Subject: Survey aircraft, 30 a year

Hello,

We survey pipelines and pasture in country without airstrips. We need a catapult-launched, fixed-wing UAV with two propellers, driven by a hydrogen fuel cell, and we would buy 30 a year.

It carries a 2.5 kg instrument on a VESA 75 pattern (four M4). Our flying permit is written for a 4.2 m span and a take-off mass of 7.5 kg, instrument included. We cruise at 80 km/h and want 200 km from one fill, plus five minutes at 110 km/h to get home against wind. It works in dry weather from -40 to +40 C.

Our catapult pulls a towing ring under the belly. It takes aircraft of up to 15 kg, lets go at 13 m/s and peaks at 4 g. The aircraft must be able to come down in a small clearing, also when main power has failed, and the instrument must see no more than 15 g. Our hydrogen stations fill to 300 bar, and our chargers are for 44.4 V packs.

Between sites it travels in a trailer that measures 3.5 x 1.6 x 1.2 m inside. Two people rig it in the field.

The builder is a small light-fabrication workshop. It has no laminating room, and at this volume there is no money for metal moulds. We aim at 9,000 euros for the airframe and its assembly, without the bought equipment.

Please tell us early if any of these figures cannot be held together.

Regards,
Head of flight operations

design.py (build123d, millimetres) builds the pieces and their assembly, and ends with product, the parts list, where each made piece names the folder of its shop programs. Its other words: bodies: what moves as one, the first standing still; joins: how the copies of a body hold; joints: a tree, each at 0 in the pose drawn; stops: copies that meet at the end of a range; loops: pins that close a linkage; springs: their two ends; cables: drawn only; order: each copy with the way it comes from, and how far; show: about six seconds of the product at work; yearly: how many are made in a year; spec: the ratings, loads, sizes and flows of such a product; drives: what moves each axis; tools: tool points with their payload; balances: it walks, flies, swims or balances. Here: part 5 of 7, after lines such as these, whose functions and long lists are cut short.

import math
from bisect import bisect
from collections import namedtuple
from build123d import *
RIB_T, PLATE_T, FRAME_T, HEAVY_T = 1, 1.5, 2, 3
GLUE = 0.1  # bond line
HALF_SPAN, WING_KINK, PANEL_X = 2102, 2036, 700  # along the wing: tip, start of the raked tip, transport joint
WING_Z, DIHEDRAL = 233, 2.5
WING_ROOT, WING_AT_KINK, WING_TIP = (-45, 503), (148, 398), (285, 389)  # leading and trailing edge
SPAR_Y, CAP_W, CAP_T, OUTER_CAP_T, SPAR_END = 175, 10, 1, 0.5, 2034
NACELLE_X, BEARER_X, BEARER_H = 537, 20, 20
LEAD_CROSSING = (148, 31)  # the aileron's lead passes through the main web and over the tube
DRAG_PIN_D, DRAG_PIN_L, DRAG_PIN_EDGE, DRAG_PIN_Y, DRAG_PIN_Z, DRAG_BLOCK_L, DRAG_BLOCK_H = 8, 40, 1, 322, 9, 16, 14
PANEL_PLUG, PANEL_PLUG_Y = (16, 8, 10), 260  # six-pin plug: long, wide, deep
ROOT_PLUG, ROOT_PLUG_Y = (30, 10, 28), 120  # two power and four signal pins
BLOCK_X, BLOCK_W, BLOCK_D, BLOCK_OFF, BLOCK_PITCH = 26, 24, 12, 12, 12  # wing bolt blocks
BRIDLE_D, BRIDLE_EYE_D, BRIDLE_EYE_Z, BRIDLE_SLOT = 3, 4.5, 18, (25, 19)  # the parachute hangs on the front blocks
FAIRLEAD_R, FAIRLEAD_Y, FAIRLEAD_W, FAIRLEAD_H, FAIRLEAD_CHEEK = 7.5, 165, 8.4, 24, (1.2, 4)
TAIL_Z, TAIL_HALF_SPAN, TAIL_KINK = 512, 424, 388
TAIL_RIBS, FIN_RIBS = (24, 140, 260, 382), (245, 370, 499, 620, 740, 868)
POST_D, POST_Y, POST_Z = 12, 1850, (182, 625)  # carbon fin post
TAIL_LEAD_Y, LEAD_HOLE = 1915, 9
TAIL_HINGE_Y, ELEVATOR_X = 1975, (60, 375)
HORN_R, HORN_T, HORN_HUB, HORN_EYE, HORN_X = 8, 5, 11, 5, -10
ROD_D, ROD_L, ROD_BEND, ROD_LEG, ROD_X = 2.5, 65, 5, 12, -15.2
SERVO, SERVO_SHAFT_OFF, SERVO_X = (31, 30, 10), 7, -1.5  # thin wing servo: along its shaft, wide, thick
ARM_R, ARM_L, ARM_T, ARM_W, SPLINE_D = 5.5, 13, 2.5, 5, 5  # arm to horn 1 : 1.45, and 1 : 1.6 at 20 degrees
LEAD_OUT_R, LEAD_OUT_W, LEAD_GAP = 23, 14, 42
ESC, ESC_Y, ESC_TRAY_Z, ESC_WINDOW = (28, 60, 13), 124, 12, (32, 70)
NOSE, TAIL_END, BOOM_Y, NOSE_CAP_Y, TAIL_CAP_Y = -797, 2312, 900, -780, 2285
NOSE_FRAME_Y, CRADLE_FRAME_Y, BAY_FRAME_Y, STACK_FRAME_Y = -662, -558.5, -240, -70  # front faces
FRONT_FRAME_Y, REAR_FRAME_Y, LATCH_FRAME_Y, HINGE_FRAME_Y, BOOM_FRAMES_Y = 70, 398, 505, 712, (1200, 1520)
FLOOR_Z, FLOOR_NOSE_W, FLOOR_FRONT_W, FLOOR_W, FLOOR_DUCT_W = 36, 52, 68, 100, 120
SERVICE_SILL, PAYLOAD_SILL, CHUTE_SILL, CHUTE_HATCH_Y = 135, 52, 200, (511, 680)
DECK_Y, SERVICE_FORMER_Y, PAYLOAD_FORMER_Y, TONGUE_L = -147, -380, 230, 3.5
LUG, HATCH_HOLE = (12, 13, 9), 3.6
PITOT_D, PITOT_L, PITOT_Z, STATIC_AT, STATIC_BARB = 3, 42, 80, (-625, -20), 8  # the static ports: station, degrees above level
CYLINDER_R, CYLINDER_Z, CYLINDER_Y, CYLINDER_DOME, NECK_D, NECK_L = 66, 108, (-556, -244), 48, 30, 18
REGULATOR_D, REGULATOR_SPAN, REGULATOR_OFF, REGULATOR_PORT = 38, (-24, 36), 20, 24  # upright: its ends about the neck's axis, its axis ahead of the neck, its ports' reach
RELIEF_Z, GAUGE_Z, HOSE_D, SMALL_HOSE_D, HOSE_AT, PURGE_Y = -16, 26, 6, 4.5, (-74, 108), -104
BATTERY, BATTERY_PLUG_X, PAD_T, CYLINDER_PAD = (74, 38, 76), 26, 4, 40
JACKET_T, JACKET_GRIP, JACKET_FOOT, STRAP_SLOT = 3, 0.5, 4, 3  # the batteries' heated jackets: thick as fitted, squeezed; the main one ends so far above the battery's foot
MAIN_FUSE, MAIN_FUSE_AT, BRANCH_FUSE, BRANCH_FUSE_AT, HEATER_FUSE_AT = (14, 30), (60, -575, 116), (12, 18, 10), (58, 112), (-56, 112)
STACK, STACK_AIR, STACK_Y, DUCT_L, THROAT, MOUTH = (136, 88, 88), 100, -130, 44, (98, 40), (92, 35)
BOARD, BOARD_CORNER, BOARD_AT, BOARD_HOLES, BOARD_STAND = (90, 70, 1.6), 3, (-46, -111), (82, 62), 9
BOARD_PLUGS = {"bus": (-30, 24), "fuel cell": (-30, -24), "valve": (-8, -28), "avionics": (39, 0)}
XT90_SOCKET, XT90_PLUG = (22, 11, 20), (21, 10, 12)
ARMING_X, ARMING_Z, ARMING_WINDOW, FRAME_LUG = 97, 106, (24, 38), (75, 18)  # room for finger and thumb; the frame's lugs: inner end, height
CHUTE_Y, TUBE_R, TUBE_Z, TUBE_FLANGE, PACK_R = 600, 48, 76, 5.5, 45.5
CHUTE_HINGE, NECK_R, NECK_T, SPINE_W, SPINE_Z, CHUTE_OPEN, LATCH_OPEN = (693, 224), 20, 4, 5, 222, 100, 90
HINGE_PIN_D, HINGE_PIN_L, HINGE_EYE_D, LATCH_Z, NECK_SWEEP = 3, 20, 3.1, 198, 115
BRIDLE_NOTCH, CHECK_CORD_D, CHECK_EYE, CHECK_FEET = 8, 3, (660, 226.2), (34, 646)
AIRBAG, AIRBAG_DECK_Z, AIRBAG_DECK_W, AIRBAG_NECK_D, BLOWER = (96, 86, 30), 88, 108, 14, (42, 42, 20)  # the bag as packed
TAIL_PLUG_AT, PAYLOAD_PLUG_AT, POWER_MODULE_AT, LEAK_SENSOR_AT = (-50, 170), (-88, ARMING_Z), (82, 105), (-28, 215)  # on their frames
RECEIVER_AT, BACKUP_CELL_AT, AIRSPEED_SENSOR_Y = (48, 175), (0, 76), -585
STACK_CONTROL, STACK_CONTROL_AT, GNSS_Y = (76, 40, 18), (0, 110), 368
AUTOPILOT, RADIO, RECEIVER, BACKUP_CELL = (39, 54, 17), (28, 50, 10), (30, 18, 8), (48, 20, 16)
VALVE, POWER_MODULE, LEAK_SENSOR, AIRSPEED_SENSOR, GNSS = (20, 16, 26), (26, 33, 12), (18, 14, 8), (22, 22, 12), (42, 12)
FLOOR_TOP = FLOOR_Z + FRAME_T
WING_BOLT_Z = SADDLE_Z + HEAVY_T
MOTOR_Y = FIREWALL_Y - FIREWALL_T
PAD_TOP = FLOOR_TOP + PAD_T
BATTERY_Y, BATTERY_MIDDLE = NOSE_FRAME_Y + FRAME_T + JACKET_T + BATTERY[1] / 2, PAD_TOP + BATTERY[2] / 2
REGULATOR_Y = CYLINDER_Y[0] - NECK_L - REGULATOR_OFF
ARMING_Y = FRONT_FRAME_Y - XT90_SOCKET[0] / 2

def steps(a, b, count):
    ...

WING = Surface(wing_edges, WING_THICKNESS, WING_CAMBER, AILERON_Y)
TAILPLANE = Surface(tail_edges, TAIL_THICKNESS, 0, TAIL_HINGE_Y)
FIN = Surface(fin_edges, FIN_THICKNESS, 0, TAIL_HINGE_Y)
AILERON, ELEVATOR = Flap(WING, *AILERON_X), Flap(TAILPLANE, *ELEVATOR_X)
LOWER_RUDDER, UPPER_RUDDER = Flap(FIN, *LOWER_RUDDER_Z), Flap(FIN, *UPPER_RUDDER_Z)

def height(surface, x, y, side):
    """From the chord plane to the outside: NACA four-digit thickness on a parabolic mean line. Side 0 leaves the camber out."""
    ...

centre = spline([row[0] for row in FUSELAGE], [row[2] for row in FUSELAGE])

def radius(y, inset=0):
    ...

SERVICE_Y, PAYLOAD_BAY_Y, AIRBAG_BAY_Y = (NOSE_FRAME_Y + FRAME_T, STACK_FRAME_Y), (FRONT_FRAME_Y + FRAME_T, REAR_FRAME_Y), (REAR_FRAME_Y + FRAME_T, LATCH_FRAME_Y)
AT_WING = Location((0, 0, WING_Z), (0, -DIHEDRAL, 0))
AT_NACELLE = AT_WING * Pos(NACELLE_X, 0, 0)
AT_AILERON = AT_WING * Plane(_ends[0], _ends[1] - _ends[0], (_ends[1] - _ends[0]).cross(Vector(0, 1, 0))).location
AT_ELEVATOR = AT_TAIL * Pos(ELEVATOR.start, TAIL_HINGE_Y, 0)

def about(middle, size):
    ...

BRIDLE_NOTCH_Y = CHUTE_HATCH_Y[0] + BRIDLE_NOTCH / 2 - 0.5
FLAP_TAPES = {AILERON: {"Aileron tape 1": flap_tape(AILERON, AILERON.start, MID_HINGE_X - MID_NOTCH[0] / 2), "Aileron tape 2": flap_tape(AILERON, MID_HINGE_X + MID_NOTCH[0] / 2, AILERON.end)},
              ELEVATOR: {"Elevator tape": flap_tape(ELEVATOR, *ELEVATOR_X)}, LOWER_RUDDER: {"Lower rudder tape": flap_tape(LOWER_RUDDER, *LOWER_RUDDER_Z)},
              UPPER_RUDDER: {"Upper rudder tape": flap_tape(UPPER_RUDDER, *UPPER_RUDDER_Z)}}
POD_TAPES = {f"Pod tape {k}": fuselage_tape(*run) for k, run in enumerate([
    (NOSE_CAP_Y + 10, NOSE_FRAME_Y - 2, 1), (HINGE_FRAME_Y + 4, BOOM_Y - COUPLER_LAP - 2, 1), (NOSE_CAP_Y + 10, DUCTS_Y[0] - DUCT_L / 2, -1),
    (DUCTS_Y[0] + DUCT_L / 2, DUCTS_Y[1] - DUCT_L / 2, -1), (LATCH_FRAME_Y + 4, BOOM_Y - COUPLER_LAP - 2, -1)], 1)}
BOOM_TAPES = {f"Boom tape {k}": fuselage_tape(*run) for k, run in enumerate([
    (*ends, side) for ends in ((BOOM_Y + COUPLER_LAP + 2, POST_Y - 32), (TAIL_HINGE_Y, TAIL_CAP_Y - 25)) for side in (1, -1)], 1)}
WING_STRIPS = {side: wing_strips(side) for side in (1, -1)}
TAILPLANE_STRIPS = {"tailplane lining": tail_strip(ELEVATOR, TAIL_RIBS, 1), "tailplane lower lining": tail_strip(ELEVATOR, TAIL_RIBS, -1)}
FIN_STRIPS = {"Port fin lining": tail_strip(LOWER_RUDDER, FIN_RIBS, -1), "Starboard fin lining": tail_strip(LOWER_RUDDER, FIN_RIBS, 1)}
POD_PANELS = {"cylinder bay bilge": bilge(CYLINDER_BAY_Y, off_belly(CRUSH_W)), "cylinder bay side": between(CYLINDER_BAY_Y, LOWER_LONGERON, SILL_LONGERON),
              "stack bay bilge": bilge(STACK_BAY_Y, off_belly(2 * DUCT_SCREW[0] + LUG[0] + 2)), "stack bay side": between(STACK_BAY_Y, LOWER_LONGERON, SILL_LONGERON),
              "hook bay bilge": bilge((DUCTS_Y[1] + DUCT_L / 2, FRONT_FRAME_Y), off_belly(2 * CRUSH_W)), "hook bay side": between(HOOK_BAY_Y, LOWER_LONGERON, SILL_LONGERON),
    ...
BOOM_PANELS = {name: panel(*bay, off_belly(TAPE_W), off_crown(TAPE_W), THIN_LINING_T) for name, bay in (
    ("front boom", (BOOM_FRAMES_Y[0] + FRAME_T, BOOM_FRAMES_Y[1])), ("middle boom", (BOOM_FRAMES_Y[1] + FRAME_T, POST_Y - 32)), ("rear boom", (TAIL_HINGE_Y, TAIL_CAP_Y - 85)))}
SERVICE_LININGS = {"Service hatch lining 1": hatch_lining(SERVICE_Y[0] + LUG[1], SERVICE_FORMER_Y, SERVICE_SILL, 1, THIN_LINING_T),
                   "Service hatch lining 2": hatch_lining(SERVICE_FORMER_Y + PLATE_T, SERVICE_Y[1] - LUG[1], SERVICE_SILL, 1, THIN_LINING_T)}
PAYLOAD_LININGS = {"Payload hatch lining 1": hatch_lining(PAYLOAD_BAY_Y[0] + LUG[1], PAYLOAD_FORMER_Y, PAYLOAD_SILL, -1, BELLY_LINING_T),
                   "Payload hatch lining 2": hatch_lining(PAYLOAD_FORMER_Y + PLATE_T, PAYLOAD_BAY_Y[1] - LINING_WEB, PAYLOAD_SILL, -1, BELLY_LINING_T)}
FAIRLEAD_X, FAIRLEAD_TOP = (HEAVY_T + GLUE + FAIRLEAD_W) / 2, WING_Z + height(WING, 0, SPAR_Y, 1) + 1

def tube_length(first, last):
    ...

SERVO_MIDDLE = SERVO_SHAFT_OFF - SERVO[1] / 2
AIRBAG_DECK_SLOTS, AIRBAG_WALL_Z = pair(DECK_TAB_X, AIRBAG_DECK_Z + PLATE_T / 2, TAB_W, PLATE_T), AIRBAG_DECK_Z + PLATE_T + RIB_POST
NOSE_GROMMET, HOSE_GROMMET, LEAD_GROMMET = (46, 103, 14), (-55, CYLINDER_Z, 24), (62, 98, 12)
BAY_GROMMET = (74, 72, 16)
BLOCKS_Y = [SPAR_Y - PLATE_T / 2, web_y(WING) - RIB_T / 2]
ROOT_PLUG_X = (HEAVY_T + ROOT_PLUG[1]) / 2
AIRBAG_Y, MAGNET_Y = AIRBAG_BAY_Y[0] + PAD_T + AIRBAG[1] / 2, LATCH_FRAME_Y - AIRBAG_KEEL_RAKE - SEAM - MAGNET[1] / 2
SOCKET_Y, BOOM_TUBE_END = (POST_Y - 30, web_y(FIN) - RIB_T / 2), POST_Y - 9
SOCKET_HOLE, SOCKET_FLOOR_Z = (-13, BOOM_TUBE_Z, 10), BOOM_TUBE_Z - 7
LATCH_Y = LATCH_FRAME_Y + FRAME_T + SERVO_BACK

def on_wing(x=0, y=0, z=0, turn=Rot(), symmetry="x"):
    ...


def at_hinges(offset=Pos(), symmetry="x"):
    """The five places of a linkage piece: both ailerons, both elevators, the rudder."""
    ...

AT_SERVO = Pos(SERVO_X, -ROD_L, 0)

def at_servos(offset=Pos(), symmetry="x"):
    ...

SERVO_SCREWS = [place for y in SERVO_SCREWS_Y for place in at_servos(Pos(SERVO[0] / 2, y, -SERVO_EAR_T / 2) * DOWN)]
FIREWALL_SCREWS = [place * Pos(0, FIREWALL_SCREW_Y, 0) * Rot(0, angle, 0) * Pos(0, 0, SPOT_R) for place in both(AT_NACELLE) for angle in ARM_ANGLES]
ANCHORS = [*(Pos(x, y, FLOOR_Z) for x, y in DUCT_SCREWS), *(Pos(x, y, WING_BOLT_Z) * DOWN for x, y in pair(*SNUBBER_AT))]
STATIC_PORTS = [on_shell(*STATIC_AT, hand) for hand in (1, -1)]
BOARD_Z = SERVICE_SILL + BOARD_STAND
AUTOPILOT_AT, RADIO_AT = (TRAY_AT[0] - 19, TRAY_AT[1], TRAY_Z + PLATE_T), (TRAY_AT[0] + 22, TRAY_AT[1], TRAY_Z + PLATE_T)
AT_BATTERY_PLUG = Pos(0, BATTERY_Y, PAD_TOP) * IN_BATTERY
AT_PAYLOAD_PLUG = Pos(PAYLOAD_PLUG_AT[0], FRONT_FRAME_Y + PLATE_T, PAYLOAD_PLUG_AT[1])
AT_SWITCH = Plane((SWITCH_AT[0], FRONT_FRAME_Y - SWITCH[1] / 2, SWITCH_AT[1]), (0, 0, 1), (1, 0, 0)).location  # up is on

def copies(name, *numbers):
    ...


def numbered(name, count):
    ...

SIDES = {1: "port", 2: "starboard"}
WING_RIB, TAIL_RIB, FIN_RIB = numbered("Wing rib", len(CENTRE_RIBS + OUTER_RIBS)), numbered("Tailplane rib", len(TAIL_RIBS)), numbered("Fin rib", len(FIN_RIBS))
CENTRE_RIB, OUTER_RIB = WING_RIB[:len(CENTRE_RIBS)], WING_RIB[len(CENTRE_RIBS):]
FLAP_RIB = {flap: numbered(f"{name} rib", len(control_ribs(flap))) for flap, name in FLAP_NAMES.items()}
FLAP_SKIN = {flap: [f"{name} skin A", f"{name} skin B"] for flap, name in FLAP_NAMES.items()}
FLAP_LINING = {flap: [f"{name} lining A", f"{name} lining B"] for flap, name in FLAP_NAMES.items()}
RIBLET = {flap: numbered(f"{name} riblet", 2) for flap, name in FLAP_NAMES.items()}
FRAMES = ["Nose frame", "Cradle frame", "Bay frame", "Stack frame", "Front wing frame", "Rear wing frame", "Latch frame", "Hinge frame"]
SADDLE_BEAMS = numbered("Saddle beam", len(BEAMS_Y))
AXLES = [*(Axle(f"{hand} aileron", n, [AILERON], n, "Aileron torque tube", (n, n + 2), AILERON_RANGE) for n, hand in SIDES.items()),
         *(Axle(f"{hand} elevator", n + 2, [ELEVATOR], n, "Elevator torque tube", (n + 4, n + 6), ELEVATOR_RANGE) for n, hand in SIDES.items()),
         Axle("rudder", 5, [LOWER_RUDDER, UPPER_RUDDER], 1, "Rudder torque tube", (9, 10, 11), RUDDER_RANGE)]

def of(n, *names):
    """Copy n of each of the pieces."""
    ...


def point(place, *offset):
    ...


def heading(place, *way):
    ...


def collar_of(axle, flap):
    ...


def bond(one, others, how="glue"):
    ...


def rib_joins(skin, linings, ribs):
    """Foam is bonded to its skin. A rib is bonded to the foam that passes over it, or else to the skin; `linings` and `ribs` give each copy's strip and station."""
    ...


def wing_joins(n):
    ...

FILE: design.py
def tailplane_joins(n):
    hand, stations = SIDES[n].capitalize(), dict(zip(of(n, *TAIL_RIB), TAIL_RIBS))
    skins = [f"{hand} tailplane skin {side}-1" for side in ("upper", "lower")]
    return [*(pair for skin in skins for pair in bond(skin, of(n, *RIBLET[ELEVATOR], "Tailplane tip rib", "Tailplane web"))),
            *(pair for skin, (name, strip) in zip(skins, TAILPLANE_STRIPS.items()) for pair in rib_joins(skin, {f"{hand} {name}-1": strip}, stations)),
            *bond(f"Tailplane web-{n}", of(n, *TAIL_RIB)), *bond("Tailplane rod-1", of(n, *TAIL_RIB[:3])), *bond("Incidence pin-1", of(n, TAIL_RIB[0])),
            *bond(f"Servo cover-{n + 2}", skins[1:]), *bond(skins[0], skins[1:]), *bond(f"Tailplane tape-{n}", skins)]


def web_of(axle):
    return {WING: "Outer rear web", TAILPLANE: "Tailplane web", FIN: "Fin web"}[axle.flaps[0].surface] + f"-{axle.copy}"


def riblets_of(axle):
    return of(axle.copy, *(name for flap in axle.flaps for name in RIBLET[flap]))


def bushed_riblets(axle):
    riblets = riblets_of(axle)
    return dict(zip(riblets[:1] + riblets[1 - len(axle.bushes):], copies("Hinge bush", *axle.bushes)))


def axle_joins(axle):
    k, n = axle.number, axle.copy
    return [*(pair for flap in axle.flaps for pair in bond(f"{axle.tube}-{n}", of(n, *FLAP_RIB[flap]))),
            *(pair for flap in axle.flaps for skin, lining in zip(FLAP_SKIN[flap], FLAP_LINING[flap])
              for pair in bond(f"{skin}-{n}", of(n, lining, FLAP_RIB[flap][0], FLAP_RIB[flap][-1])) + bond(f"{lining}-{n}", of(n, *FLAP_RIB[flap][1:-1]))),
            *(pair for flap in axle.flaps for pair in bond(collar_of(axle, flap), of(n, axle.tube, FLAP_RIB[flap][0]))),
            *(pair for flap in axle.flaps for tape in of(n, *FLAP_TAPES[flap]) for pair in bond(tape, of(n, *FLAP_SKIN[flap]))),
            *([*of(n, *FLAP_SKIN[flap]), "glue"] for flap in axle.flaps),
            *bond(web_of(axle), [*riblets_of(axle), f"Servo frame-{k}"]), *([riblet, bush, "glue"] for riblet, bush in bushed_riblets(axle).items()),
            *bond(f"Pushrod-{k}", copies("Rod keeper", k, k + 5), "press"), *bond(f"Horn pin-{k}", [f"Horn-{k}", f"{axle.tube}-{n}"], "press")]


def longerons_of(n):
    return [f"Upper longeron-{n}", f"Sill longeron-{n}", f"{SIDES[n].capitalize()} lower longeron-1"]


def linings_of(n, panels):
    return [f"{SIDES[n].capitalize()} {name} lining-1" for name in panels]


def flank_joins(n):
    (pod, boom), (upper, sill, lower) = of(1, *(f"{SIDES[n].capitalize()} {shell} shell" for shell in ("pod", "boom"))), longerons_of(n)
    return [*bond(pod, of(n, "Keel", "Payload rail", "Static port")), *bond(f"Keel-{n}", ["Front wing frame-1"]), *bond(f"Payload rail-{n}", of(1, "Front wing frame", "Rear wing frame")),
            *bond(upper, [pod, boom, *of(1, *FRAMES[3:], *SADDLE_BEAMS, "Boom coupler", "Boom frame 1")]), *bond(sill, [pod, *of(1, *FRAMES[1:6])]),
            *bond(lower, [pod, boom, *of(1, *FRAMES[1:], "Boom coupler", "Boom frame 1")]),
            *bond(pod, linings_of(n, POD_PANELS)), *bond(boom, linings_of(n, BOOM_PANELS)), *bond("Airbag hatch-1", linings_of(n, ["airbag hatch"]))]


JOINS = [
    *(pair for n in SIDES for pair in wing_joins(n) + tailplane_joins(n)), *(pair for axle in AXLES for pair in axle_joins(axle)),
    *bond("Centre main web-1", of(1, "Root rib", "Centre cap upper", "Centre cap lower")), *bond("Centre rear web-1", of(1, "Root rib")),
    *(pair for hand in ("Port", "Starboard") for pair in (
        *bond(f"{hand} fin skin-1", of(1, *RIBLET[LOWER_RUDDER], *RIBLET[UPPER_RUDDER], "Fin tip rib", "Fin web", "Fin tape")),
        *rib_joins(f"{hand} fin skin-1", {f"{hand} fin lining-1": FIN_STRIPS[f"{hand} fin lining"]}, dict(zip(of(1, *FIN_RIB), FIN_RIBS))),
        *bond(f"{hand} pod shell-1", of(1, *FRAMES, "Service sill", "Wing saddle", *SADDLE_BEAMS, "Parachute deck", "Boom coupler", "Nose cap", "Outlet duct", "Return duct",
                                        "Crush block", "Belly skid", "Middle skid", *POD_TAPES)),
        *bond(f"{hand} boom shell-1", of(1, *numbered("Boom frame", 2), "Boom coupler", "Fin socket", "Tail cap", *BOOM_TAPES)))),
    *bond("Port fin skin-1", ["Starboard fin skin-1"]),
    *bond("Fin web-1", of(1, *FIN_RIB, "Fin socket")), *bond("Fin post-1", of(1, *FIN_RIB[:4], "Tail block", "Fin socket")),
    *bond("Tail block-1", of(1, FIN_RIB[2], "Tailplane rod", "Incidence pin")), *bond("Servo cover-5", ["Port fin skin-1"]),
    *bond("Boom tube-1", of(1, "Hinge frame", "Boom coupler", *numbered("Boom frame", 2), "Fin socket")),
    *bond("Floor-1", [*of(1, "Nose frame", "Cradle frame", "Bay frame", "Front wing frame", "Battery pad", "Stack pad", "Outlet duct", "Return duct", "Crush block", "Airspeed sensor"),
                      *(copy for name in ("Keel", "Cylinder cradle", "Anchor lug") for copy in copies(name, 1, 2))]),
    *(pair for n in SIDES for pair in flank_joins(n)), *([*of(k, "Anchor lug", "Anchor insert"), "press"] for k in (1, 2, 3, 4)),
    *bond("Service sill-1", [*of(1, "Nose frame", "Cradle frame", "Bay frame", "Stack frame", "Board carrier"), *copies("Gel pad", 1, 2, 3, 4)]),
    *bond("Avionics tray-1", [*copies("Gel pad", 1, 2, 3, 4), *of(1, "Autopilot", "Telemetry radio")]),
    *bond("Wing saddle-1", [*of(1, "Front wing frame", "Rear wing frame", *SADDLE_BEAMS, "Satellite receiver"), *copies("Root socket", 1, 2), *copies("Anchor lug", 3, 4)]),
    *bond("Return duct-1", copies("Slide pad", 1, 2)), *bond("Nose frame-1", ["Battery jacket-1"]), *bond("Nose cap-1", of(1, "Pitot tube")), *bond("Cradle frame-1", of(1, "Main fuse")),
    *bond("Bay frame-1", of(1, "Cylinder pad", "Branch fuse", "Heater fuse", "Power module", "Stack controller")), *bond("Stack frame-1", of(1, "Leak sensor")),
    *bond("Front wing frame-1", ["Arming socket-1", "Master switch-1", "Panel socket-4"]), *bond("Rear wing frame-1", of(1, "Airbag deck", "Backup jacket")),
    *bond("Latch frame-1", [*of(1, "Parachute deck", "Airbag deck", "Control receiver", "Latch mount"), "Panel socket-3", "Hatch lug-3"]),
    *bond("Airbag deck-1", of(1, "Airbag", "Airbag blower")), *bond("Airbag hatch-1", of(1, "Airbag keel", "Rear skid")),
    ["Airbag keel-1", "Hatch magnet-1", "glue"], ["Hatch lug-3", "Hatch magnet-2", "glue"], [*copies("Hatch magnet", 1, 2), "magnet"],
    *bond("Hinge frame-1", of(1, "Parachute deck", "Hinge base")), *bond("Ejector tube-1", of(1, "Parachute deck", "Ejector ring")), *bond("Hinge base-1", ["Parachute deck-1"]),
    *bond("Latch mount-1", ["Parachute deck-1"]),
    *bond("Service hatch-1", of(1, "Service hatch frame", "Service hatch former", *SERVICE_LININGS)),
    *bond("Payload hatch-1", of(1, "Payload hatch frame", "Payload hatch former", *PAYLOAD_LININGS)),
    *bond("Parachute hatch-1", of(1, "Hatch spine")), *bond("Hatch lug-1", of(1, "Stack frame")), *bond("Hatch lug-2", of(1, "Front wing frame")),
    *([f"Hatch lug-{k}", f"Hatch insert-{k}", "press"] for k in (1, 2)), ["Hinge base-1", "Hinge pin-1", "glue"],
    ["Arming socket-1", "Arming plug-1", "press"], ["Battery-1", "Battery plug-1", "press"], ["Panel socket-3", "Panel plug-3", "press"], ["Parachute-1", "Ejector piston-1", "rests"],
    *([strap, held, "tie"] for strap, load in (("Cylinder strap-1", "Hydrogen cylinder-1"), ("Cylinder strap-2", "Hydrogen cylinder-1"), ("Stack strap-1", "Fuel cell stack-1"))
      for held in (load, "Floor-1")), *bond("Battery strap-1", of(1, "Battery jacket", "Nose frame"), "tie"),
    ["Battery jacket-1", "Battery-1", "press"], ["Backup jacket-1", "Backup cell-1", "press"],
]

# ---------------------------------------------------------------- order of assembly
UP, BELOW, AHEAD, BEHIND, PORT, STARBOARD = (0, 0, 1), (0, 0, -1), (0, -1, 0), (0, 1, 0), (1, 0, 0), (-1, 0, 0)


def first(name):
    return [{"put": [name]}]


def put(names, way, travel, place=Pos()):
    """One step a copy, all from the same side; `way` is taken in the axes of `place`."""
    return [{"put": [name], "from": heading(place, *way), "travel": travel} for name in ([names] if isinstance(names, str) else names)]


def together(names, way, travel, place=Pos()):
    """One step for copies that don't touch each other, or that are one bought unit."""
    return [{"put": names, "from": heading(place, *way), "travel": travel}]


def lead(names, moves, place=Pos(), **more):
    """One step by several straight moves, listed from the place outward."""
    return [{"put": [names] if isinstance(names, str) else names, "path": [heading(place, *move) for move in moves], **more}]


def group(name, *stages):
    return [{"group": name, "steps": sum(stages, [])}]


def drive_in(name, places, numbers, travel):
    """Screws and other pieces that come along their own Z."""
    return [step for n in numbers for step in put(f"{name}-{n}", UP, travel, places[n - 1])]


def servo_steps(k):
    place = at_servos(symmetry="y")[k - 1]
    return [*together(of(k, "Servo case", "Servo arm"), BELOW, 60, place), *drive_in("Servo screw", SERVO_SCREWS, (k, k + 6), 60)]


def axle_steps(axle):
    """The surface is built on its tube and hung on the rear web; then come the servo and the pushrod."""
    k, n, bushes = axle.number, axle.copy, bushed_riblets(axle)
    place, span = at_hinges(symmetry="y")[k - 1], tube_length(axle.flaps[0], axle.flaps[-1])
    aft = 1 if heading(place, *BEHIND)[1] > 0 else -1
    stages, hung = [], []
    for flap in axle.flaps:
        inner, outer = of(n, *RIBLET[flap])
        for riblet, side in ((inner, PORT), (outer, STARBOARD)):
            hung += group(riblet[:-2].lower() + f" {n}", first(riblet), put(bushes[riblet], side, 12, place)) if riblet in bushes else []
        inner, outer = ("@" + riblet[:-2].lower() + f" {n}" if riblet in bushes else riblet for riblet in (inner, outer))
        ribs = of(n, *FLAP_RIB[flap])
        if flap is AILERON:
            hung += group(f"hinge lug {n}", first(f"Hinge lug-{n}"), put(f"Hinge bush-{n + 11}", PORT, 12, place))
            ribs.insert(len(ribs) // 2, f"@hinge lug {n}")
        skins = [f"{skin.lower()} {n}" for skin in FLAP_SKIN[flap]]
        for name, skin, lining, way in zip(skins, of(n, *FLAP_SKIN[flap]), of(n, *FLAP_LINING[flap]), (BELOW, UP) if n == 1 else (UP, BELOW)):
            hung += group(name, first(skin), put(lining, way, 40, place))
        stages += [put([inner, ribs[0], collar_of(axle, flap), *ribs[1:]], PORT, span, place), put(f"@{skins[n - 1]}", UP, 40, place),
                   put([*of(n, *FLAP_TAPES[flap]), f"@{skins[2 - n]}"], BELOW, 40, place), put(outer, PORT, span, place)]
    return [*hung, *group(axle.name, first(f"{axle.tube}-{n}"), *stages, put(f"Horn-{k}", STARBOARD, 15, place), put(f"Horn pin-{k}", (0, -aft, 0), 20, place)),
            *put(f"@{axle.name}", BEHIND, 180), *lead(f"Servo frame-{k}", [(0, -3 * aft, 0), (0, 0, -60)], place), *servo_steps(k),
            *lead(f"Pushrod-{k}", [(HORN_X - ROD_X - ROD_LEG - 1, 0, 0), (0, 0, -50)], place),
            *(step for keeper, wall in ((k, HORN_T), (k + 5, ARM_T)) for step in lead(f"Rod keeper-{keeper}", [(ROD_X + ROD_LEG - HORN_X - wall - GLUE / 2, 0, 0), (0, 0, -50)], place))]


def nested(name, stages):
    """A group, with the groups that it needs built before it."""
    flat = sum(stages, [])
    return [step for step in flat if "group" in step] + [{"group": name, "steps": [step for step in flat if "group" not in step]}]


def centre_side(n):
    place, hand = on_wing(symmetry="y")[n - 1], SIDES[n]
    stages = [group(f"{hand} bearers", first(f"{CENTRE_RIB[1]}-{n}"), put(of(n, "Controller tray", CENTRE_RIB[2]), PORT, 20, place), put(f"Speed controller-{n}", BELOW, 60, place)),
              put([f"{CENTRE_RIB[0]}-{n}", f"@{hand} bearers", f"{CENTRE_RIB[3]}-{n}"], UP, 90, place), put(f"Joiner sleeve-{n}", PORT, 710, place),
              put(f"Bridle fairlead-{n}", UP, 40), put(f"Drag block-{n}", BELOW, 60, place), lead(f"Panel socket-{n}", [(-5, 0, 0), (0, 0, -60)], place), put(f"Root plug-{n}", BELOW, 60)]
    for k in (n, n + 2):
        stages += [group(f"wing block {k}", first(f"Wing block-{k}"), put([f"Wing insert-{k}"] + of(k, "Wing dowel") * (k == n), BELOW, 20)), lead(f"@wing block {k}", [(0, -2, 0), (0, 0, -80)])]
    return sum(stages, [])


def wing_linings(n, part, side):
    return together([f"{SIDES[n].capitalize()} {name}-1" for name in WING_STRIPS[side][part]], (0, 0, side), 70, on_wing(symmetry="y")[n - 1])


def centre_closing(n):
    place, hand, four = on_wing(symmetry="y")[n - 1], SIDES[n].capitalize(), range(4 * n - 3, 4 * n + 1)
    motor = group(f"motor {n}", first(f"Firewall-{n}"), together(of(n, "Motor stator", "Motor rotor"), AHEAD, 30),
                  put(copies("Motor screw, thread lock", *four), BEHIND, 25), put([f"Propeller hub-{n}", *copies("Hub screw, thread lock", *four), *copies("Drive pin", n, n + 2)], AHEAD, 60))
    return [*wing_linings(n, "centre", -1), *put(f"{hand} centre skin lower-1", BELOW, 90), *put(of(1, f"{hand} root tape", f"{hand} centre tape"), UP, 70, place),
            *wing_linings(n, "centre", 1), *put(f"{hand} centre skin upper-1", UP, 70), *put(f"Controller cover-{n}", BELOW, 20, place),
            *put(f"Nacelle-{n}", AHEAD, 160), *motor, *put(f"@motor {n}", AHEAD, 90), *drive_in("Firewall screw, thread lock", FIREWALL_SCREWS, four, 20)]


def outer_panel(n):
    place, hand = on_wing(symmetry="y")[n - 1], SIDES[n].capitalize()
    return nested(f"{SIDES[n]} outer panel", [
        first(f"Outer main web-{n}"), put(of(n, *OUTER_RIB), UP, 80, place), put(of(n, "Outer rear web", "Outer cap lower"), BELOW, 70, place), put(of(n, "Joiner packing", "Outer cap upper"), UP, 50, place),
        put(f"Wing joiner-{n}", STARBOARD, 820, place), put(f"Drag block-{n + 2}", BELOW, 60, place), put(f"Drag pin-{n}", STARBOARD, 40, place),
        put(f"Panel lock screw, nylon patch-{n + 2}", BELOW, 50, place), lead(f"Panel plug-{n}", [(9, 0, 0), (0, 0, -60)], place), axle_steps(AXLES[n - 1]),
        wing_linings(n, "outer", -1), put(f"{hand} outer skin lower-1", BELOW, 60, place), put([f"Wing tip rib-{n}", f"{hand} outer tape-1"], UP, 70, place),
        wing_linings(n, "outer", 1), put(f"{hand} outer skin upper-1", UP, 70, place), put(f"Servo cover-{n}", BELOW, 20, place)])


def tailplane_half(n):
    """Left open on top until its ribs are bonded to the rod."""
    hand = SIDES[n].capitalize()
    return nested(f"{SIDES[n]} tailplane", [
        first(f"Tailplane web-{n}"), put(of(n, *TAIL_RIB), UP, 60), axle_steps(AXLES[n + 1]), put(of(1, f"{hand} tailplane lower lining", f"{hand} tailplane skin lower"), BELOW, 50),
        put(of(n, "Tailplane tip rib", "Tailplane tape"), UP, 50), put(f"Servo cover-{n + 2}", BELOW, 20)])


def anchor(k, way):
    return [*group(f"anchor {k}", first(f"Anchor lug-{k}"), put(f"Anchor insert-{k}", UP, 20, ANCHORS[k - 1])), *put(f"@anchor {k}", way, 30)]


def lined_shell(n, shell, panels):
    """A half shell takes its foam on the bench."""
    name, inside, outside = f"{SIDES[n]} {shell} shell", *((STARBOARD, PORT) if n == 1 else (PORT, STARBOARD))
    return [*group(name, first(f"{name.capitalize()}-1"), together(linings_of(n, panels), inside, 130)), *put(f"@{name}", outside, 150)]


def hatch_steps(name, side, swing, pivot, slide, inside, outside=()):
    """A hatch is hooked in by its tongue and swung shut."""
    return [*group(name.lower(), first(f"{name}-1"), put(inside, (0, 0, -side), 120), put(outside, (0, 0, side), 40)),
            *lead("@" + name.lower(), [(0, slide, 0), (0, 0, 150 * side)], turn={"at": [0, *pivot], "axis": list(PORT), "angle": swing})]


# Wing panels, hatches and arming plug come off again for transport; the tail is bonded for good.
ORDER = [
    *nested("parachute bay", [
        first("Parachute deck-1"), put("Hinge frame-1", BEHIND, 20), put(of(1, "Ejector tube", "Ejector spring", "Ejector piston", "Ejector ring", "Parachute"), UP, 170),
        group("parachute lid", first("Hatch spine-1"), put("Hinge base-1", UP, 40), put("Hinge pin-1", PORT, 30), put("Parachute hatch-1", UP, 40)), put("@parachute lid", UP, 80),
        group("latch", first("Latch frame-1"), put(["Latch mount-1", "Panel plug-3"], BEHIND, 30), servo_steps(6), put(["Control receiver-1", "Panel socket-3", "Hatch lug-3"], AHEAD, 30),
              put("Hatch magnet-2", BELOW, 30)),
        put("@latch", AHEAD, 30)]),
    *nested("centre panel", [first("Centre main web-1"), put("Root rib-1", UP, 80), put("Centre rear web-1", BELOW, 80), centre_side(1), centre_side(2),
                             put("Centre cap upper-1", UP, 60), put("Centre cap lower-1", BELOW, 90), centre_closing(1), centre_closing(2)]),
    *outer_panel(1), *outer_panel(2), *tailplane_half(1), *tailplane_half(2),
    *nested("fin", [first("Fin web-1"), put(of(1, *FIN_RIB), STARBOARD, 60), put("Tail block-1", AHEAD, 180), put("Fin post-1", BELOW, 600), axle_steps(AXLES[4]),
                    put(of(1, "Port fin lining", "Port fin skin"), PORT, 60), put(of(1, "Fin tip rib", "Fin tape", "Starboard fin lining", "Starboard fin skin"), STARBOARD, 60),
                    put("Servo cover-5", PORT, 20)]),
    *first("Floor-1"), *put("Bay frame-1", AHEAD, 440), *put("Keel-1", BELOW, 40), *put("Keel-2", BELOW, 40), *put("Launch hook-1", BELOW, 50),

    *put([*copies("Hook washer", 1, 2), *copies("Hook bolt", 1, 2)], PORT, 60), *put([*copies("Hook washer", 3, 4), *copies("Hook nut", 1, 2)], STARBOARD, 60),
    *put("Cradle frame-1", AHEAD, 130), *put("Main fuse-1", AHEAD, 40), *put("Crush block-1", BELOW, 40), *anchor(1, BELOW), *anchor(2, BELOW), *put("Cylinder pad-1", AHEAD, 20),
    *put([*copies("Cylinder cradle", 1, 2), *of(1, "Battery pad", "Stack pad", "Outlet duct")], UP, 160),
    *group("return duct", first("Return duct-1"), put(copies("Slide pad", 1, 2), BEHIND, 30), put("Winter slide-1", BEHIND, 60)), *put("@return duct", BELOW, 40),
    *put("Stack frame-1", BEHIND, 160), *put("Front wing frame-1", BEHIND, 20), *lead("Service sill-1", [(0, -1, 0), (0, 0, 120)]), *put("Nose frame-1", AHEAD, 20),
    *lead("Battery jacket-1", [(0, 1, 0), (150, 0, 0)]), *put(["Arming socket-1", "Panel socket-4"], AHEAD, 30), *together(of(1, "Master switch", "Switch knob"), AHEAD, 30),
    *put("Hatch lug-2", BEHIND, 40), *put("Hatch insert-2", BELOW, 20),
    *group("saddle", first("Wing saddle-1"), put(of(1, *SADDLE_BEAMS), BELOW, 30)), *put(["@saddle", "Rear wing frame-1"], BEHIND, 20),
    *anchor(3, UP), *anchor(4, UP), *put("Backup jacket-1", AHEAD, 30), *put("Airbag deck-1", BEHIND, 20), *put("Airbag blower-1", UP, 40),
    *put("@parachute bay", BEHIND, 20), *put(["Payload rail-1", *longerons_of(1)], PORT, 60), *put(of(1, "Boom coupler", "Boom frame 1"), STARBOARD, 150),
    *put("Boom tube-1", BEHIND, 520), *put(["Payload rail-2", *longerons_of(2)], STARBOARD, 60),
    *lined_shell(1, "pod", POD_PANELS), *put(of(1, "Nose cap", *POD_TAPES), STARBOARD, 150),
    *lined_shell(2, "pod", POD_PANELS), *put(of(1, "Belly skid", "Middle skid"), BELOW, 40), *put("Pitot tube-1", AHEAD, 60),
    *put(of(1, "Boom frame 2", "Fin socket"), BEHIND, 700), *lined_shell(1, "boom", BOOM_PANELS), *put(of(1, "Tail cap", *BOOM_TAPES), STARBOARD, 90), *lined_shell(2, "boom", BOOM_PANELS),
    *put("@fin", UP, 90), *put(of(1, "Tailplane rod", "Incidence pin"), PORT, 450), *put("@port tailplane", PORT, 400), *put("@starboard tailplane", STARBOARD, 400),
    *put(of(1, "Port tailplane lining", "Port tailplane skin upper"), (0.1, 0, 1), 60), *put(of(1, "Starboard tailplane lining", "Starboard tailplane skin upper"), (-0.1, 0, 1), 60),
    *lead("Fuel cell stack-1", [(0, DECK_Y - STACK_Y - STACK[1] / 2 - 1, 0), (0, 0, 220)]), *lead("Inlet duct-1", [(0, -0.1, 0), (0, 0, 220)]),
    *put(copies("Duct screw, nylon patch", 1, 2), UP, 200),
    *(step for n, way in ((1, -1), (2, 1)) for step in lead(f"Static port-{n}", [heading(STATIC_PORTS[n - 1], 0, 0, -4), (20 * way, 0, 0), (0, 0, 160)])),
    *put(of(1, "Airspeed sensor", "Branch fuse", "Heater fuse", "Power module", "Stack controller"), UP, 180),
    *group("hydrogen store", first("Hydrogen cylinder-1"), put("Pressure regulator-1", AHEAD, 30), put("Hydrogen valve-1", STARBOARD, 20)), *put(["@hydrogen store", "Battery-1"], UP, 220),
    *({"put": [name], "in_place": "wound"} for name in [*copies("Cylinder strap", 1, 2), *of(1, "Battery strap", "Stack strap")]), *lead("Battery plug-1", [(0, 7, 0), (0, 0, 180)]),
    *put([*of(1, "Board carrier", "Power board"), *copies("Board screw", 1, 2, 3, 4), *copies("Gel pad", 1, 2, 3, 4), *of(1, "Avionics tray", "Autopilot", "Telemetry radio")], UP, 130),
    *put(of(1, "Leak sensor", "Hatch lug"), AHEAD, 40), *put("Hatch insert-1", UP, 20), *put("Satellite receiver-1", UP, 80), *put(copies("Payload isolator", 1, 2, 3, 4), BELOW, 200), *put(copies("Isolator screw, thread lock", 1, 2, 3, 4), UP, 60),
    *put("@centre panel", UP, 90), *put([*copies("Wing washer", 1, 2, 3, 4), *copies("Wing bolt, nylon patch", 1, 2, 3, 4)], BELOW, 220),
    *put(copies("Root socket", 1, 2), BELOW, 220),  # pushed onto their plugs and bonded to the saddle there, which lines them up
    *lead("Payload plate-1", [(0, 0, -40), (0, LUG[1] + 10, 0), (0, 0, -160)]), *put(copies("Isolator screw, thread lock", 5, 6, 7, 8), BELOW, 220),
    *put([copy for n in SIDES for copy in of(n, "Snubber spacer", "Snubber washer", "Snubber screw, nylon patch")], BELOW, 220),
    *(step for n in SIDES for step in (*put(f"@{SIDES[n]} outer panel", PORT, 200, on_wing(symmetry="y")[n - 1]), *put(f"Panel lock screw, nylon patch-{n}", BELOW, 50, on_wing(symmetry="y")[n - 1]))),
    *lead("Backup cell-1", [(BACKUP_CELL[0] + 1, 0, 0), (0, -40, 0), (-BACKUP_CELL[0], 0, 0), (0, 0, -100)]), *put("Airbag-1", BELOW, 80),
    *hatch_steps("Service hatch", 1, 12, (SERVICE_Y[0], centre(SERVICE_Y[0]) + radius(SERVICE_Y[0])), TONGUE_L + 1.5, of(1, *SERVICE_LININGS, "Service hatch former", "Service hatch frame")),
    *put("Hatch screw, nylon patch-1", UP, 20),
    *hatch_steps("Payload hatch", -1, 4, (PAYLOAD_BAY_Y[1], FLOOR_Z), -TONGUE_L - 1, of(1, *PAYLOAD_LININGS, "Payload hatch former", "Payload hatch frame")), *put("Hatch screw, nylon patch-2", BELOW, 20),
    *hatch_steps("Airbag hatch", -1, -15, (REAR_FRAME_Y, centre(REAR_FRAME_Y) - radius(REAR_FRAME_Y)), TONGUE_L + 1,
                 [*linings_of(1, ["airbag hatch"]), *linings_of(2, ["airbag hatch"]), *of(1, "Airbag keel", "Hatch magnet")], ["Rear skid-1"]),
    *(step for n in SIDES for step in put([f"Spinner backplate-{n}", f"{SIDES[n].capitalize()} propeller-1", *of(n, "Propeller washer", "Propeller nut", "Spinner", "Spinner screw, thread lock")], AHEAD, 100)),
    *put("Arming plug-1", PORT, 30),
]

# ---------------------------------------------------------------- cables and hoses
# Bus, 44.4 V, 90 A peak: battery > its plug > 80 A slow fuse > power module > arming plug, which cuts the drives > root plugs > two 60 A controllers > motors,
# three phases each. A controller takes 45 A at most from the bus, the motor's 2 kW; the 55 A of the peak torque flow in the phases only.
# Fuel cell, 28 V, 14 A: stack > stack controller > 50 V, 8 A > power board (15 A fuse) > 15 A branch fuse at the power module > bus.
# 5 V, 2 A, power board: the hydrogen valve, switched on the board; and behind a diode the autopilot, and through it radio, receivers, payload socket,
# and the airspeed, leak, tank pressure and bus current sensors. If the bus fails, the backup cell holds the autopilot's 5 V; the diode keeps it from the valve, which shuts.
# 7.4 V, twice 2 A, power board: through the autopilot's servo rails; rail A feeds the ailerons (root and panel plugs) and the backup cell's charger, 0.2 A, rail B the tail (tail plug).
# 7.4 V, 2 A, backup cell: the latch servo and after it the airbag's blower, so that both work with the bus dead. The autopilot commands both, and reads the cell's charge before a launch.
# Heaters, 0.35 A: bus, at the stack controller's output > 1 A fuse > the jackets of battery and backup cell, each with its thermostat and thermal fuse.
# Off: one pole of the master switch cuts the backup cell from all its outputs. The other lies in the stack controller's enable loop, in series with the battery plug's
# signal pins, so either stops the converter and the plug's pins are dead before they are bare. With the switch off and that plug out, nothing is live.
# Hydrogen: regulator > valve > hose > stack. The relief device and the stack's purge valve are piped out through the pod's sides.
# The leads in wing, boom and tail are laid before the skins close. Small plugs, and the bullet plugs at motors and controllers, are left out
RED, BLACK, WHITE, YELLOW = "red rubber", "black rubber", "white rubber", "yellow rubber"
PAIR, LEAD, PHASES = (RED, BLACK), (BLACK, RED, WHITE), (RED, BLACK, YELLOW)
MAIN_D, POWER_D, PHASE_D, FEED_D, RAIL_D, LEAD_D = 5.5, 4.5, 4.2, 3.2, 1.6, 1.2


def cable(d, colours, *points, abreast=(1, 0, 0), on=("airframe", "airframe")):
    """Cores side by side, in straight runs with bends of a little over three diameters' radius."""
    points = [Vector(p) for p in points]
    ways = [(b - a).normalized() for a, b in zip(points, points[1:])]
    side = (Vector(abreast) - ways[0] * ways[0].dot(Vector(abreast))).normalized()
    stations = [(points[0], ways[0], side)]
    for corner, before, after in zip(points[1:], ways, ways[1:]):
        angle = before.get_angle(after)
        if angle > 0.1:
            turned = side.rotate(Axis((0, 0, 0), before.cross(after)), angle)
            bend = d * (3.05 + abs(side.dot(after)) * (len(colours) - 1) / 2)
            reach = max(bend * math.tan(math.radians(angle) / 2), d)
            stations += [(corner - before * reach, before, side), (corner + after * reach, after, turned)]
            side = turned
    stations.append((points[-1], ways[-1], side))
    stations = [s for s, last in zip(stations, [None, *stations]) if not last or (s[0] - last[0]).dot(s[1]) > 0.2]
    return [{"d": d, "finish": colour, "through": [[on[k > 0], [round(v, 2) for v in at + side * (1.04 * d * (core - (len(colours) - 1) / 2))], [round(v, 3) for v in way]]
                                                   for k, (at, way, side) in enumerate(stations)]} for core, colour in enumerate(colours)]


def within(place, *points):
    return [point(place, *p) for p in points]


def handed(n, points):
    return [(x if n == 1 else -x, y, z) for x, y, z in points]


def into_servo(place):
    return within(place * AT_SERVO, (-16, -29.5, 0), (4, -29.5, 0), (4, SERVO_MIDDLE - SERVO[1] / 2, 0))


def from_board(name, level, aside=0):
    x, y = (a + b for a, b in zip(BOARD_AT, BOARD_PLUGS[name]))
    return [(x + aside, y, BOARD_Z + BOARD[2]), (x + aside, y, level)]


def from_autopilot(column, row, level):
    x, y = AUTOPILOT_AT[0] + column, AUTOPILOT_AT[1] - 15 + 10 * row
    return [(x, y, AUTOPILOT_AT[2] + AUTOPILOT[2] - 3), (x, y, level)]


def down_to(x, y, level, end):
    return [(x, y, level), (x, y, end)]


def into_root_socket(n, y, level):
    return handed(n, down_to(ROOT_PLUG_X, y, level, WING_BOLT_Z - ROOT_PLUG[2]))


def wing_cables(n):
    front = ESC_Y - ESC[1] / 2

    def from_root(y, level):
        return down_to(ROOT_PLUG_X, y, WING_BOLT_Z + ROOT_PLUG[2], WING_Z + level)

    def to_controller(start, y, x, z):
        return within(AT_WING, (60, *start), (200, y, start[1]), (300, y, start[1]), (x - 40, y, z), (x, y, z), (x, front, z))
    runs = [(POWER_D, [RED], [*from_root(ROOT_PLUG_Y - 10, 10), *to_controller((110, 8), 70, NACELLE_X - 5, 2.5)], BEHIND),
            (POWER_D, [BLACK], [*from_root(ROOT_PLUG_Y + 10, 20), *to_controller((130, 18), 70, NACELLE_X - 5, 8)], BEHIND),
            (LEAD_D, (BLACK, WHITE), [*from_root(ROOT_PLUG_Y - 2.5, 5), *to_controller((117.5, 3), 84, NACELLE_X - 11, 4)], BEHIND),
            (LEAD_D, LEAD, [*from_root(ROOT_PLUG_Y + 2.5, 0), *within(AT_WING, (40, 123, -1), (LEAD_CROSSING[0], 150, LEAD_CROSSING[1]), (LEAD_CROSSING[0], 212, LEAD_CROSSING[1]),
                                                                      (LEAD_CROSSING[0], 240, 10), (600, 240, 10), (650, PANEL_PLUG_Y, DRAG_PIN_Z),
                                                                      (PANEL_X - PANEL_PLUG[2], PANEL_PLUG_Y, DRAG_PIN_Z))], BEHIND),
            (LEAD_D, LEAD, [*within(AT_WING, (PANEL_X + PANEL_PLUG[2], PANEL_PLUG_Y, DRAG_PIN_Z), (750, PANEL_PLUG_Y, DRAG_PIN_Z), (830, 240, 10), (1066, 240, 10)), *into_servo(AT_AILERON)], UP),
            (PHASE_D, PHASES, within(AT_NACELLE, (6, front, 5), (6, 40, 5), (0, 0, 5), (0, -32, 5), (0, -52, LEAD_OUT_R), (0, MOTOR_Y - 1, LEAD_OUT_R)), PORT)]
    return [core for d, colours, points, abreast in runs for core in cable(d, colours, *handed(n, points), abreast=abreast)]


def tail_cable(k, *end):
    """From the tail plug round the ejector, through the boom tube and up the fin; the three leads lie one on another."""
    (x, z), step = TAIL_PLUG_AT, 2 * k
    return cable(LEAD_D, LEAD, (x, LATCH_FRAME_Y + PLATE_T + PANEL_PLUG[2], z + step), (x, 530, z + step), (-60, 570, z + step), (-60, 630, z + step), (-9, HINGE_FRAME_Y - 12, 191 + step),
                 (-9, BOOM_Y, 191 + step), (SOCKET_HOLE[0], SOCKET_Y[0] - 20, SOCKET_HOLE[1] + step), (SOCKET_HOLE[0], POST_Y + 6, SOCKET_HOLE[1] + step),
                 (-9, 1871 - step, 206 + step), (-4, 1871 - step, 226), *end)


def elevator_cable(n):
    way, y = 1 if n == 1 else -1, TAIL_LEAD_Y - 4 * (n - 1) + 2
    return tail_cable(n - 1, (-4, 1873 - 2 * n, 400), (0, y, 470), (0, y, TAIL_Z), (29 * way, y, TAIL_Z), *handed(n, [(37, TAIL_HINGE_Y - ROD_L - 29.5, TAIL_Z), *into_servo(AT_ELEVATOR)[1:]]))


def bridle_leg(n):
    """From its shackle at the pack, out under the hatch's edge, taped along the wing's back, over a fairlead and down to the eye of a front wing block."""
    x, eye, drop = BRIDLE_D / 2 + 0.1, (BLOCKS_Y[0] - BLOCK_OFF, WING_BOLT_Z + BRIDLE_EYE_Z), FAIRLEAD_Y - FAIRLEAD_R - BRIDLE_D / 2 - 0.2
    back = [(x, y, WING_Z + height(WING, 0, y, 1) + BRIDLE_D / 2 + 0.3) for y in steps(WING_ROOT[1] - 12, SPAR_Y + 30, 7)]
    return cable(BRIDLE_D, ["#9bb3d8 plastic"], *handed(n, [(8, CHUTE_Y - PACK_R, CHUTE_SILL + 8), (8, 538, 212), (x, BRIDLE_NOTCH_Y + 7, 222), (x, BRIDLE_NOTCH_Y - 6, back[0][2]), *back,
                                                            (FAIRLEAD_X, SPAR_Y, FAIRLEAD_TOP + x), (FAIRLEAD_X, drop, FAIRLEAD_TOP + x), (FAIRLEAD_X, drop, FAIRLEAD_TOP - FAIRLEAD_H - 4),
                                                            (FAIRLEAD_X, *eye), (BLOCK_X + BLOCK_W / 2, *eye)]), on=("ejector", "airframe"))


def check_cord(n):
    """Shock cord, which takes the hatch's swing and the wind on it before the gooseneck meets its stop."""
    return cable(CHECK_CORD_D, ["black plastic"], *handed(n, [(*CHECK_FEET, CHUTE_SILL - PLATE_T - 1), (*CHECK_FEET, CHUTE_SILL + 12), (10, CHECK_EYE[0], CHECK_EYE[1] - 0.5), (SPINE_W / 2, *CHECK_EYE)]),
                 on=("airframe", "parachute hatch"))


def static_line(n):
    port, side = STATIC_PORTS[n - 1], AIRSPEED_SENSOR[0] / 2
    return cable(SMALL_HOSE_D, ["clear"], *within(port, (0, 0, -STATIC_BARB / 2), (0, 0, -2 * STATIC_BARB)),
                 *handed(n, [(44, -596, 56), (30, AIRSPEED_SENSOR_Y, FLOOR_TOP + 7), (side, AIRSPEED_SENSOR_Y, FLOOR_TOP + 7)]))


def into_backup_cell(way, dy, dz, reach):
    """Down beside the cell, and into its port (way 1) or starboard end."""
    x, y, z = way * (BACKUP_CELL[0] / 2 + reach), BACKUP_Y + dy, BACKUP_CELL_AT[1] + dz
    return [(x, y, AIRBAG_WALL_Z + 2 * reach), (x, y, z), (way * BACKUP_CELL[0] / 2, y, z)]


def from_switch(pole, reach):
    return within(AT_SWITCH, (5 * pole, 0, 0), (5 * pole, 0, -reach))


BATTERY_LEADS, BAY_BACK = [point(AT_BATTERY_PLUG, x, XT90_PLUG[2], 0) for x in (3, -3)], BAY_FRAME_Y + FRAME_T
VALVE_X, BRANCH_TOP = -REGULATOR_PORT - VALVE[2] + 6, BRANCH_FUSE_AT[1] + BRANCH_FUSE[1] / 2
MODULE_Z, MODULE_BACK, SOCKET_BACK = about(POWER_MODULE_AT[1], POWER_MODULE[1]), BAY_BACK + POWER_MODULE[2], ARMING_X - XT90_SOCKET[2]
CONTROL_TOP, STACK_TOP = STACK_CONTROL_AT[1] + STACK_CONTROL[1] / 2, PAD_TOP + STACK[2]
GROMMET_Z, HEATER_FUSE_Z, BACKUP_Y = BAY_GROMMET[1] - 1, about(HEATER_FUSE_AT[1], BRANCH_FUSE[1]), REAR_FRAME_Y - JACKET_T - BACKUP_CELL[2] / 2
BLOWER_LEADS = (AIRBAG_Y - BLOWER[1] / 2, AIRBAG_DECK_Z + PLATE_T + BLOWER[2] - 4)
CABLES = sum([
    cable(MAIN_D, [RED], BATTERY_LEADS[0], (BATTERY_LEADS[0][0], -614, BATTERY_LEADS[0][2]), (MAIN_FUSE_AT[0], -585, MAIN_FUSE_AT[2]), MAIN_FUSE_AT),
    cable(MAIN_D, [RED], *((MAIN_FUSE_AT[0], MAIN_FUSE_AT[1] + MAIN_FUSE[1] + y, MAIN_FUSE_AT[2]) for y in (0, 6)), (75, -505, 106), (BAY_GROMMET[0] + 3, -300, GROMMET_Z),
          *down_to(BAY_GROMMET[0] + 3, BAY_BACK + 8, GROMMET_Z, MODULE_Z[0])),
    cable(MAIN_D, [BLACK], BATTERY_LEADS[1], (BATTERY_LEADS[1][0], -613, BATTERY_LEADS[1][2]), (LEAD_GROMMET[0], -574, LEAD_GROMMET[1]), (LEAD_GROMMET[0], -545, LEAD_GROMMET[1]),
          (73, -505, 92), (BAY_GROMMET[0] - 3, -320, GROMMET_Z), *down_to(BAY_GROMMET[0] - 3, BAY_BACK + 8, GROMMET_Z, MODULE_Z[0])),
    cable(MAIN_D, [RED], (80, MODULE_BACK, ARMING_Z), (80, -40, ARMING_Z), (56, 15, ARMING_Z), (56, ARMING_Y - 5.5, ARMING_Z), (SOCKET_BACK, ARMING_Y - 5.5, ARMING_Z)),
    *(cable(POWER_D, [RED], (SOCKET_BACK, ARMING_Y + 5.5, ARMING_Z + k), (40, ARMING_Y + 5.5, ARMING_Z + k), *into_root_socket(n, ROOT_PLUG_Y - 10, 142 + 3 * k), abreast=UP) for n, k in ((1, 2.4), (2, -2.4))),
    *(cable(POWER_D, [BLACK], (x, MODULE_BACK, 96), (x, -30, 96), (x - 55, 75, 96), *into_root_socket(n, ROOT_PLUG_Y + 10, 135 - 5 * n)) for n, x in ((1, 83), (2, 77))),
    cable(FEED_D, [BLACK], *from_board("bus", 190, 2.5), *down_to(84, BAY_BACK + 6, 166, MODULE_Z[1])),
    cable(FEED_D, [RED], *from_board("bus", 184, -2.5), *down_to(BRANCH_FUSE_AT[0], BAY_BACK + 5, 160, BRANCH_TOP)),
    cable(FEED_D, [RED], *((x, BAY_BACK + 5, BRANCH_FUSE_AT[1]) for x in (BRANCH_FUSE_AT[0] + BRANCH_FUSE[0] / 2, POWER_MODULE_AT[0] - POWER_MODULE[0] / 2)), abreast=UP),
    cable(FEED_D, PAIR, *down_to(43, STACK_Y - 35, STACK_TOP, 144), *down_to(27, BAY_BACK + 10, 144, CONTROL_TOP)),
    cable(FEED_D, PAIR, *from_board("fuel cell", 166), *down_to(-26, BAY_BACK + 10, 158, CONTROL_TOP)),
    cable(LEAD_D, LEAD, *down_to(30, STACK_Y - 35, STACK_TOP, 140), *down_to(10, BAY_BACK + 10, 140, CONTROL_TOP)),  # fan, purge valve, thermistor
    cable(LEAD_D, PAIR, *from_board("valve", 158), (-62, -250, 150), (-62, -400, 148), (-58, -520, 144), *down_to(VALVE_X, REGULATOR_Y, 142, CYLINDER_Z + VALVE[0] / 2)),
    cable(RAIL_D, (BLACK, RED, YELLOW, YELLOW, WHITE), *from_board("avionics", 176), *from_autopilot(-9, 1, 176)[::-1], abreast=BEHIND),
    cable(LEAD_D, LEAD, *from_autopilot(12, 1, 166), *down_to(RADIO_AT[0], RADIO_AT[1] - 5, 166, RADIO_AT[2] + RADIO[2])),
    cable(LEAD_D, LEAD, *from_autopilot(13, 0, 164), *down_to(73, BAY_BACK + 6, 140, MODULE_Z[1])),
    cable(LEAD_D, LEAD, *from_autopilot(-7, 0, 164), *down_to(-8, BAY_BACK + 10, 160, CONTROL_TOP)),
    cable(LEAD_D, LEAD, *from_autopilot(-12, 2, 190), *down_to(LEAK_SENSOR_AT[0], STACK_FRAME_Y - LEAK_SENSOR[2] / 2, 196, LEAK_SENSOR_AT[1] - LEAK_SENSOR[1] / 2)),
    cable(LEAD_D, (*LEAD, WHITE), *from_autopilot(-6, 3, 163), (15, -60, 163), (-30, -40, 150), (PAYLOAD_PLUG_AT[0], 20, ARMING_Z), point(AT_PAYLOAD_PLUG, 0, -PANEL_PLUG[2], 0)),
    cable(LEAD_D, LEAD, *from_autopilot(9, 0, 168), (62, -250, 150), (62, -400, 148), (58, -520, 144), (40, REGULATOR_Y, CYLINDER_Z + GAUGE_Z),
          (REGULATOR_PORT, REGULATOR_Y, CYLINDER_Z + GAUGE_Z)),
    cable(LEAD_D, LEAD, *from_autopilot(5, 0, 173), (57, -250, 156), (57, -400, 154), (51, -520, 152), *down_to(34, -566, 144, 70), *down_to(5, AIRSPEED_SENSOR_Y + 7, 62, FLOOR_TOP + AIRSPEED_SENSOR[2])),
    *(cable(LEAD_D, (*LEAD, YELLOW), *from_autopilot(column, 3, 168), (x, 0, 164), (x, ROOT_PLUG_Y, 158), *into_root_socket(n, ROOT_PLUG_Y, 158)) for n, column, x in ((1, 6, 28), (2, -12, -28))),
    *(cable(LEAD_D, colours, *from_autopilot(column, 2, 176), (x, 0, 168), (x, 405, 168), *end) for colours, column, x, end in (
        (LEAD, 13, 78, [(RECEIVER_AT[0], 470, RECEIVER_AT[1]), (RECEIVER_AT[0], LATCH_FRAME_Y - RECEIVER[2], RECEIVER_AT[1])]),
        ((BLACK, WHITE), 9, 66, [(66, 440, 168), (30, 440, 120), (30, AIRBAG_Y, BLOWER_LEADS[1]), (BLOWER[0] / 2, AIRBAG_Y, BLOWER_LEADS[1])]),
        ((BLACK, WHITE), 5, 70, [(0, 470, 148), *down_to(0, LATCH_Y, 148, LATCH_Z - SERVO[0])]),
        ((*LEAD, WHITE, WHITE), -7, -72, [(TAIL_PLUG_AT[0], 460, TAIL_PLUG_AT[1]), (TAIL_PLUG_AT[0], LATCH_FRAME_Y + PLATE_T - PANEL_PLUG[2], TAIL_PLUG_AT[1])]))),
    cable(LEAD_D, (*LEAD, YELLOW), *from_autopilot(9, 2, 180), (74, 0, 172), (74, 340, 172), *into_backup_cell(1, -3, -4, 26)),  # 5 V out, charge state, charging feed
    cable(LEAD_D, PAIR, *down_to(-12, LATCH_Y, LATCH_Z - SERVO[0], 140), (-44, 420, 140), (-44, BACKUP_Y, 140), *into_backup_cell(-1, 0, -4, 20)[1:]),
    cable(LEAD_D, PAIR, (-8, *BLOWER_LEADS), (-8, 414, BLOWER_LEADS[1]), (-34, 404, 116), (-34, BACKUP_Y, 116), *into_backup_cell(-1, 0, 4, 10)[1:]),
    cable(LEAD_D, PAIR, *from_switch(-1, 12), (72, 340, 145), *into_backup_cell(1, 3, 4, 14), abreast=UP),
    cable(LEAD_D, PAIR, *from_switch(1, 12), (72, 20, 155), (88, -40, 156), (88, -150, 156), *down_to(19, BAY_BACK + 10, 152, CONTROL_TOP), abreast=UP),  # enable loop
    cable(LEAD_D, PAIR, *within(AT_BATTERY_PLUG, (-8, XT90_PLUG[2], 2), (-8, XT90_PLUG[2] + 6, 2)), (30, -600, 150), (44, -520, 158), (51, -400, 160), (51, -250, 160),
          *down_to(1, BAY_BACK + 10, 148, CONTROL_TOP)),  # enable loop
    cable(LEAD_D, PAIR, *((x, BAY_BACK + 5, HEATER_FUSE_AT[1]) for x in (-STACK_CONTROL[0] / 2, HEATER_FUSE_AT[0] + BRANCH_FUSE[0] / 2)), abreast=UP),
    cable(LEAD_D, PAIR, *down_to(HEATER_FUSE_AT[0], BAY_BACK + 5, HEATER_FUSE_Z[1], 156), (-56, -400, 154), (-50, -520, 151),
          *down_to(-28, BATTERY_Y + (BATTERY[1] + JACKET_T) / 2, 142, PAD_TOP + BATTERY[2])),
    cable(LEAD_D, PAIR, *down_to(HEATER_FUSE_AT[0], BAY_BACK + 5, HEATER_FUSE_Z[0], 92), (-85, -200, 88), (-85, 300, 88), (-70, 360, 100),
          *down_to(-12, BACKUP_Y - 4, 104, BACKUP_CELL_AT[1] + BACKUP_CELL[1] / 2 + JACKET_T)),
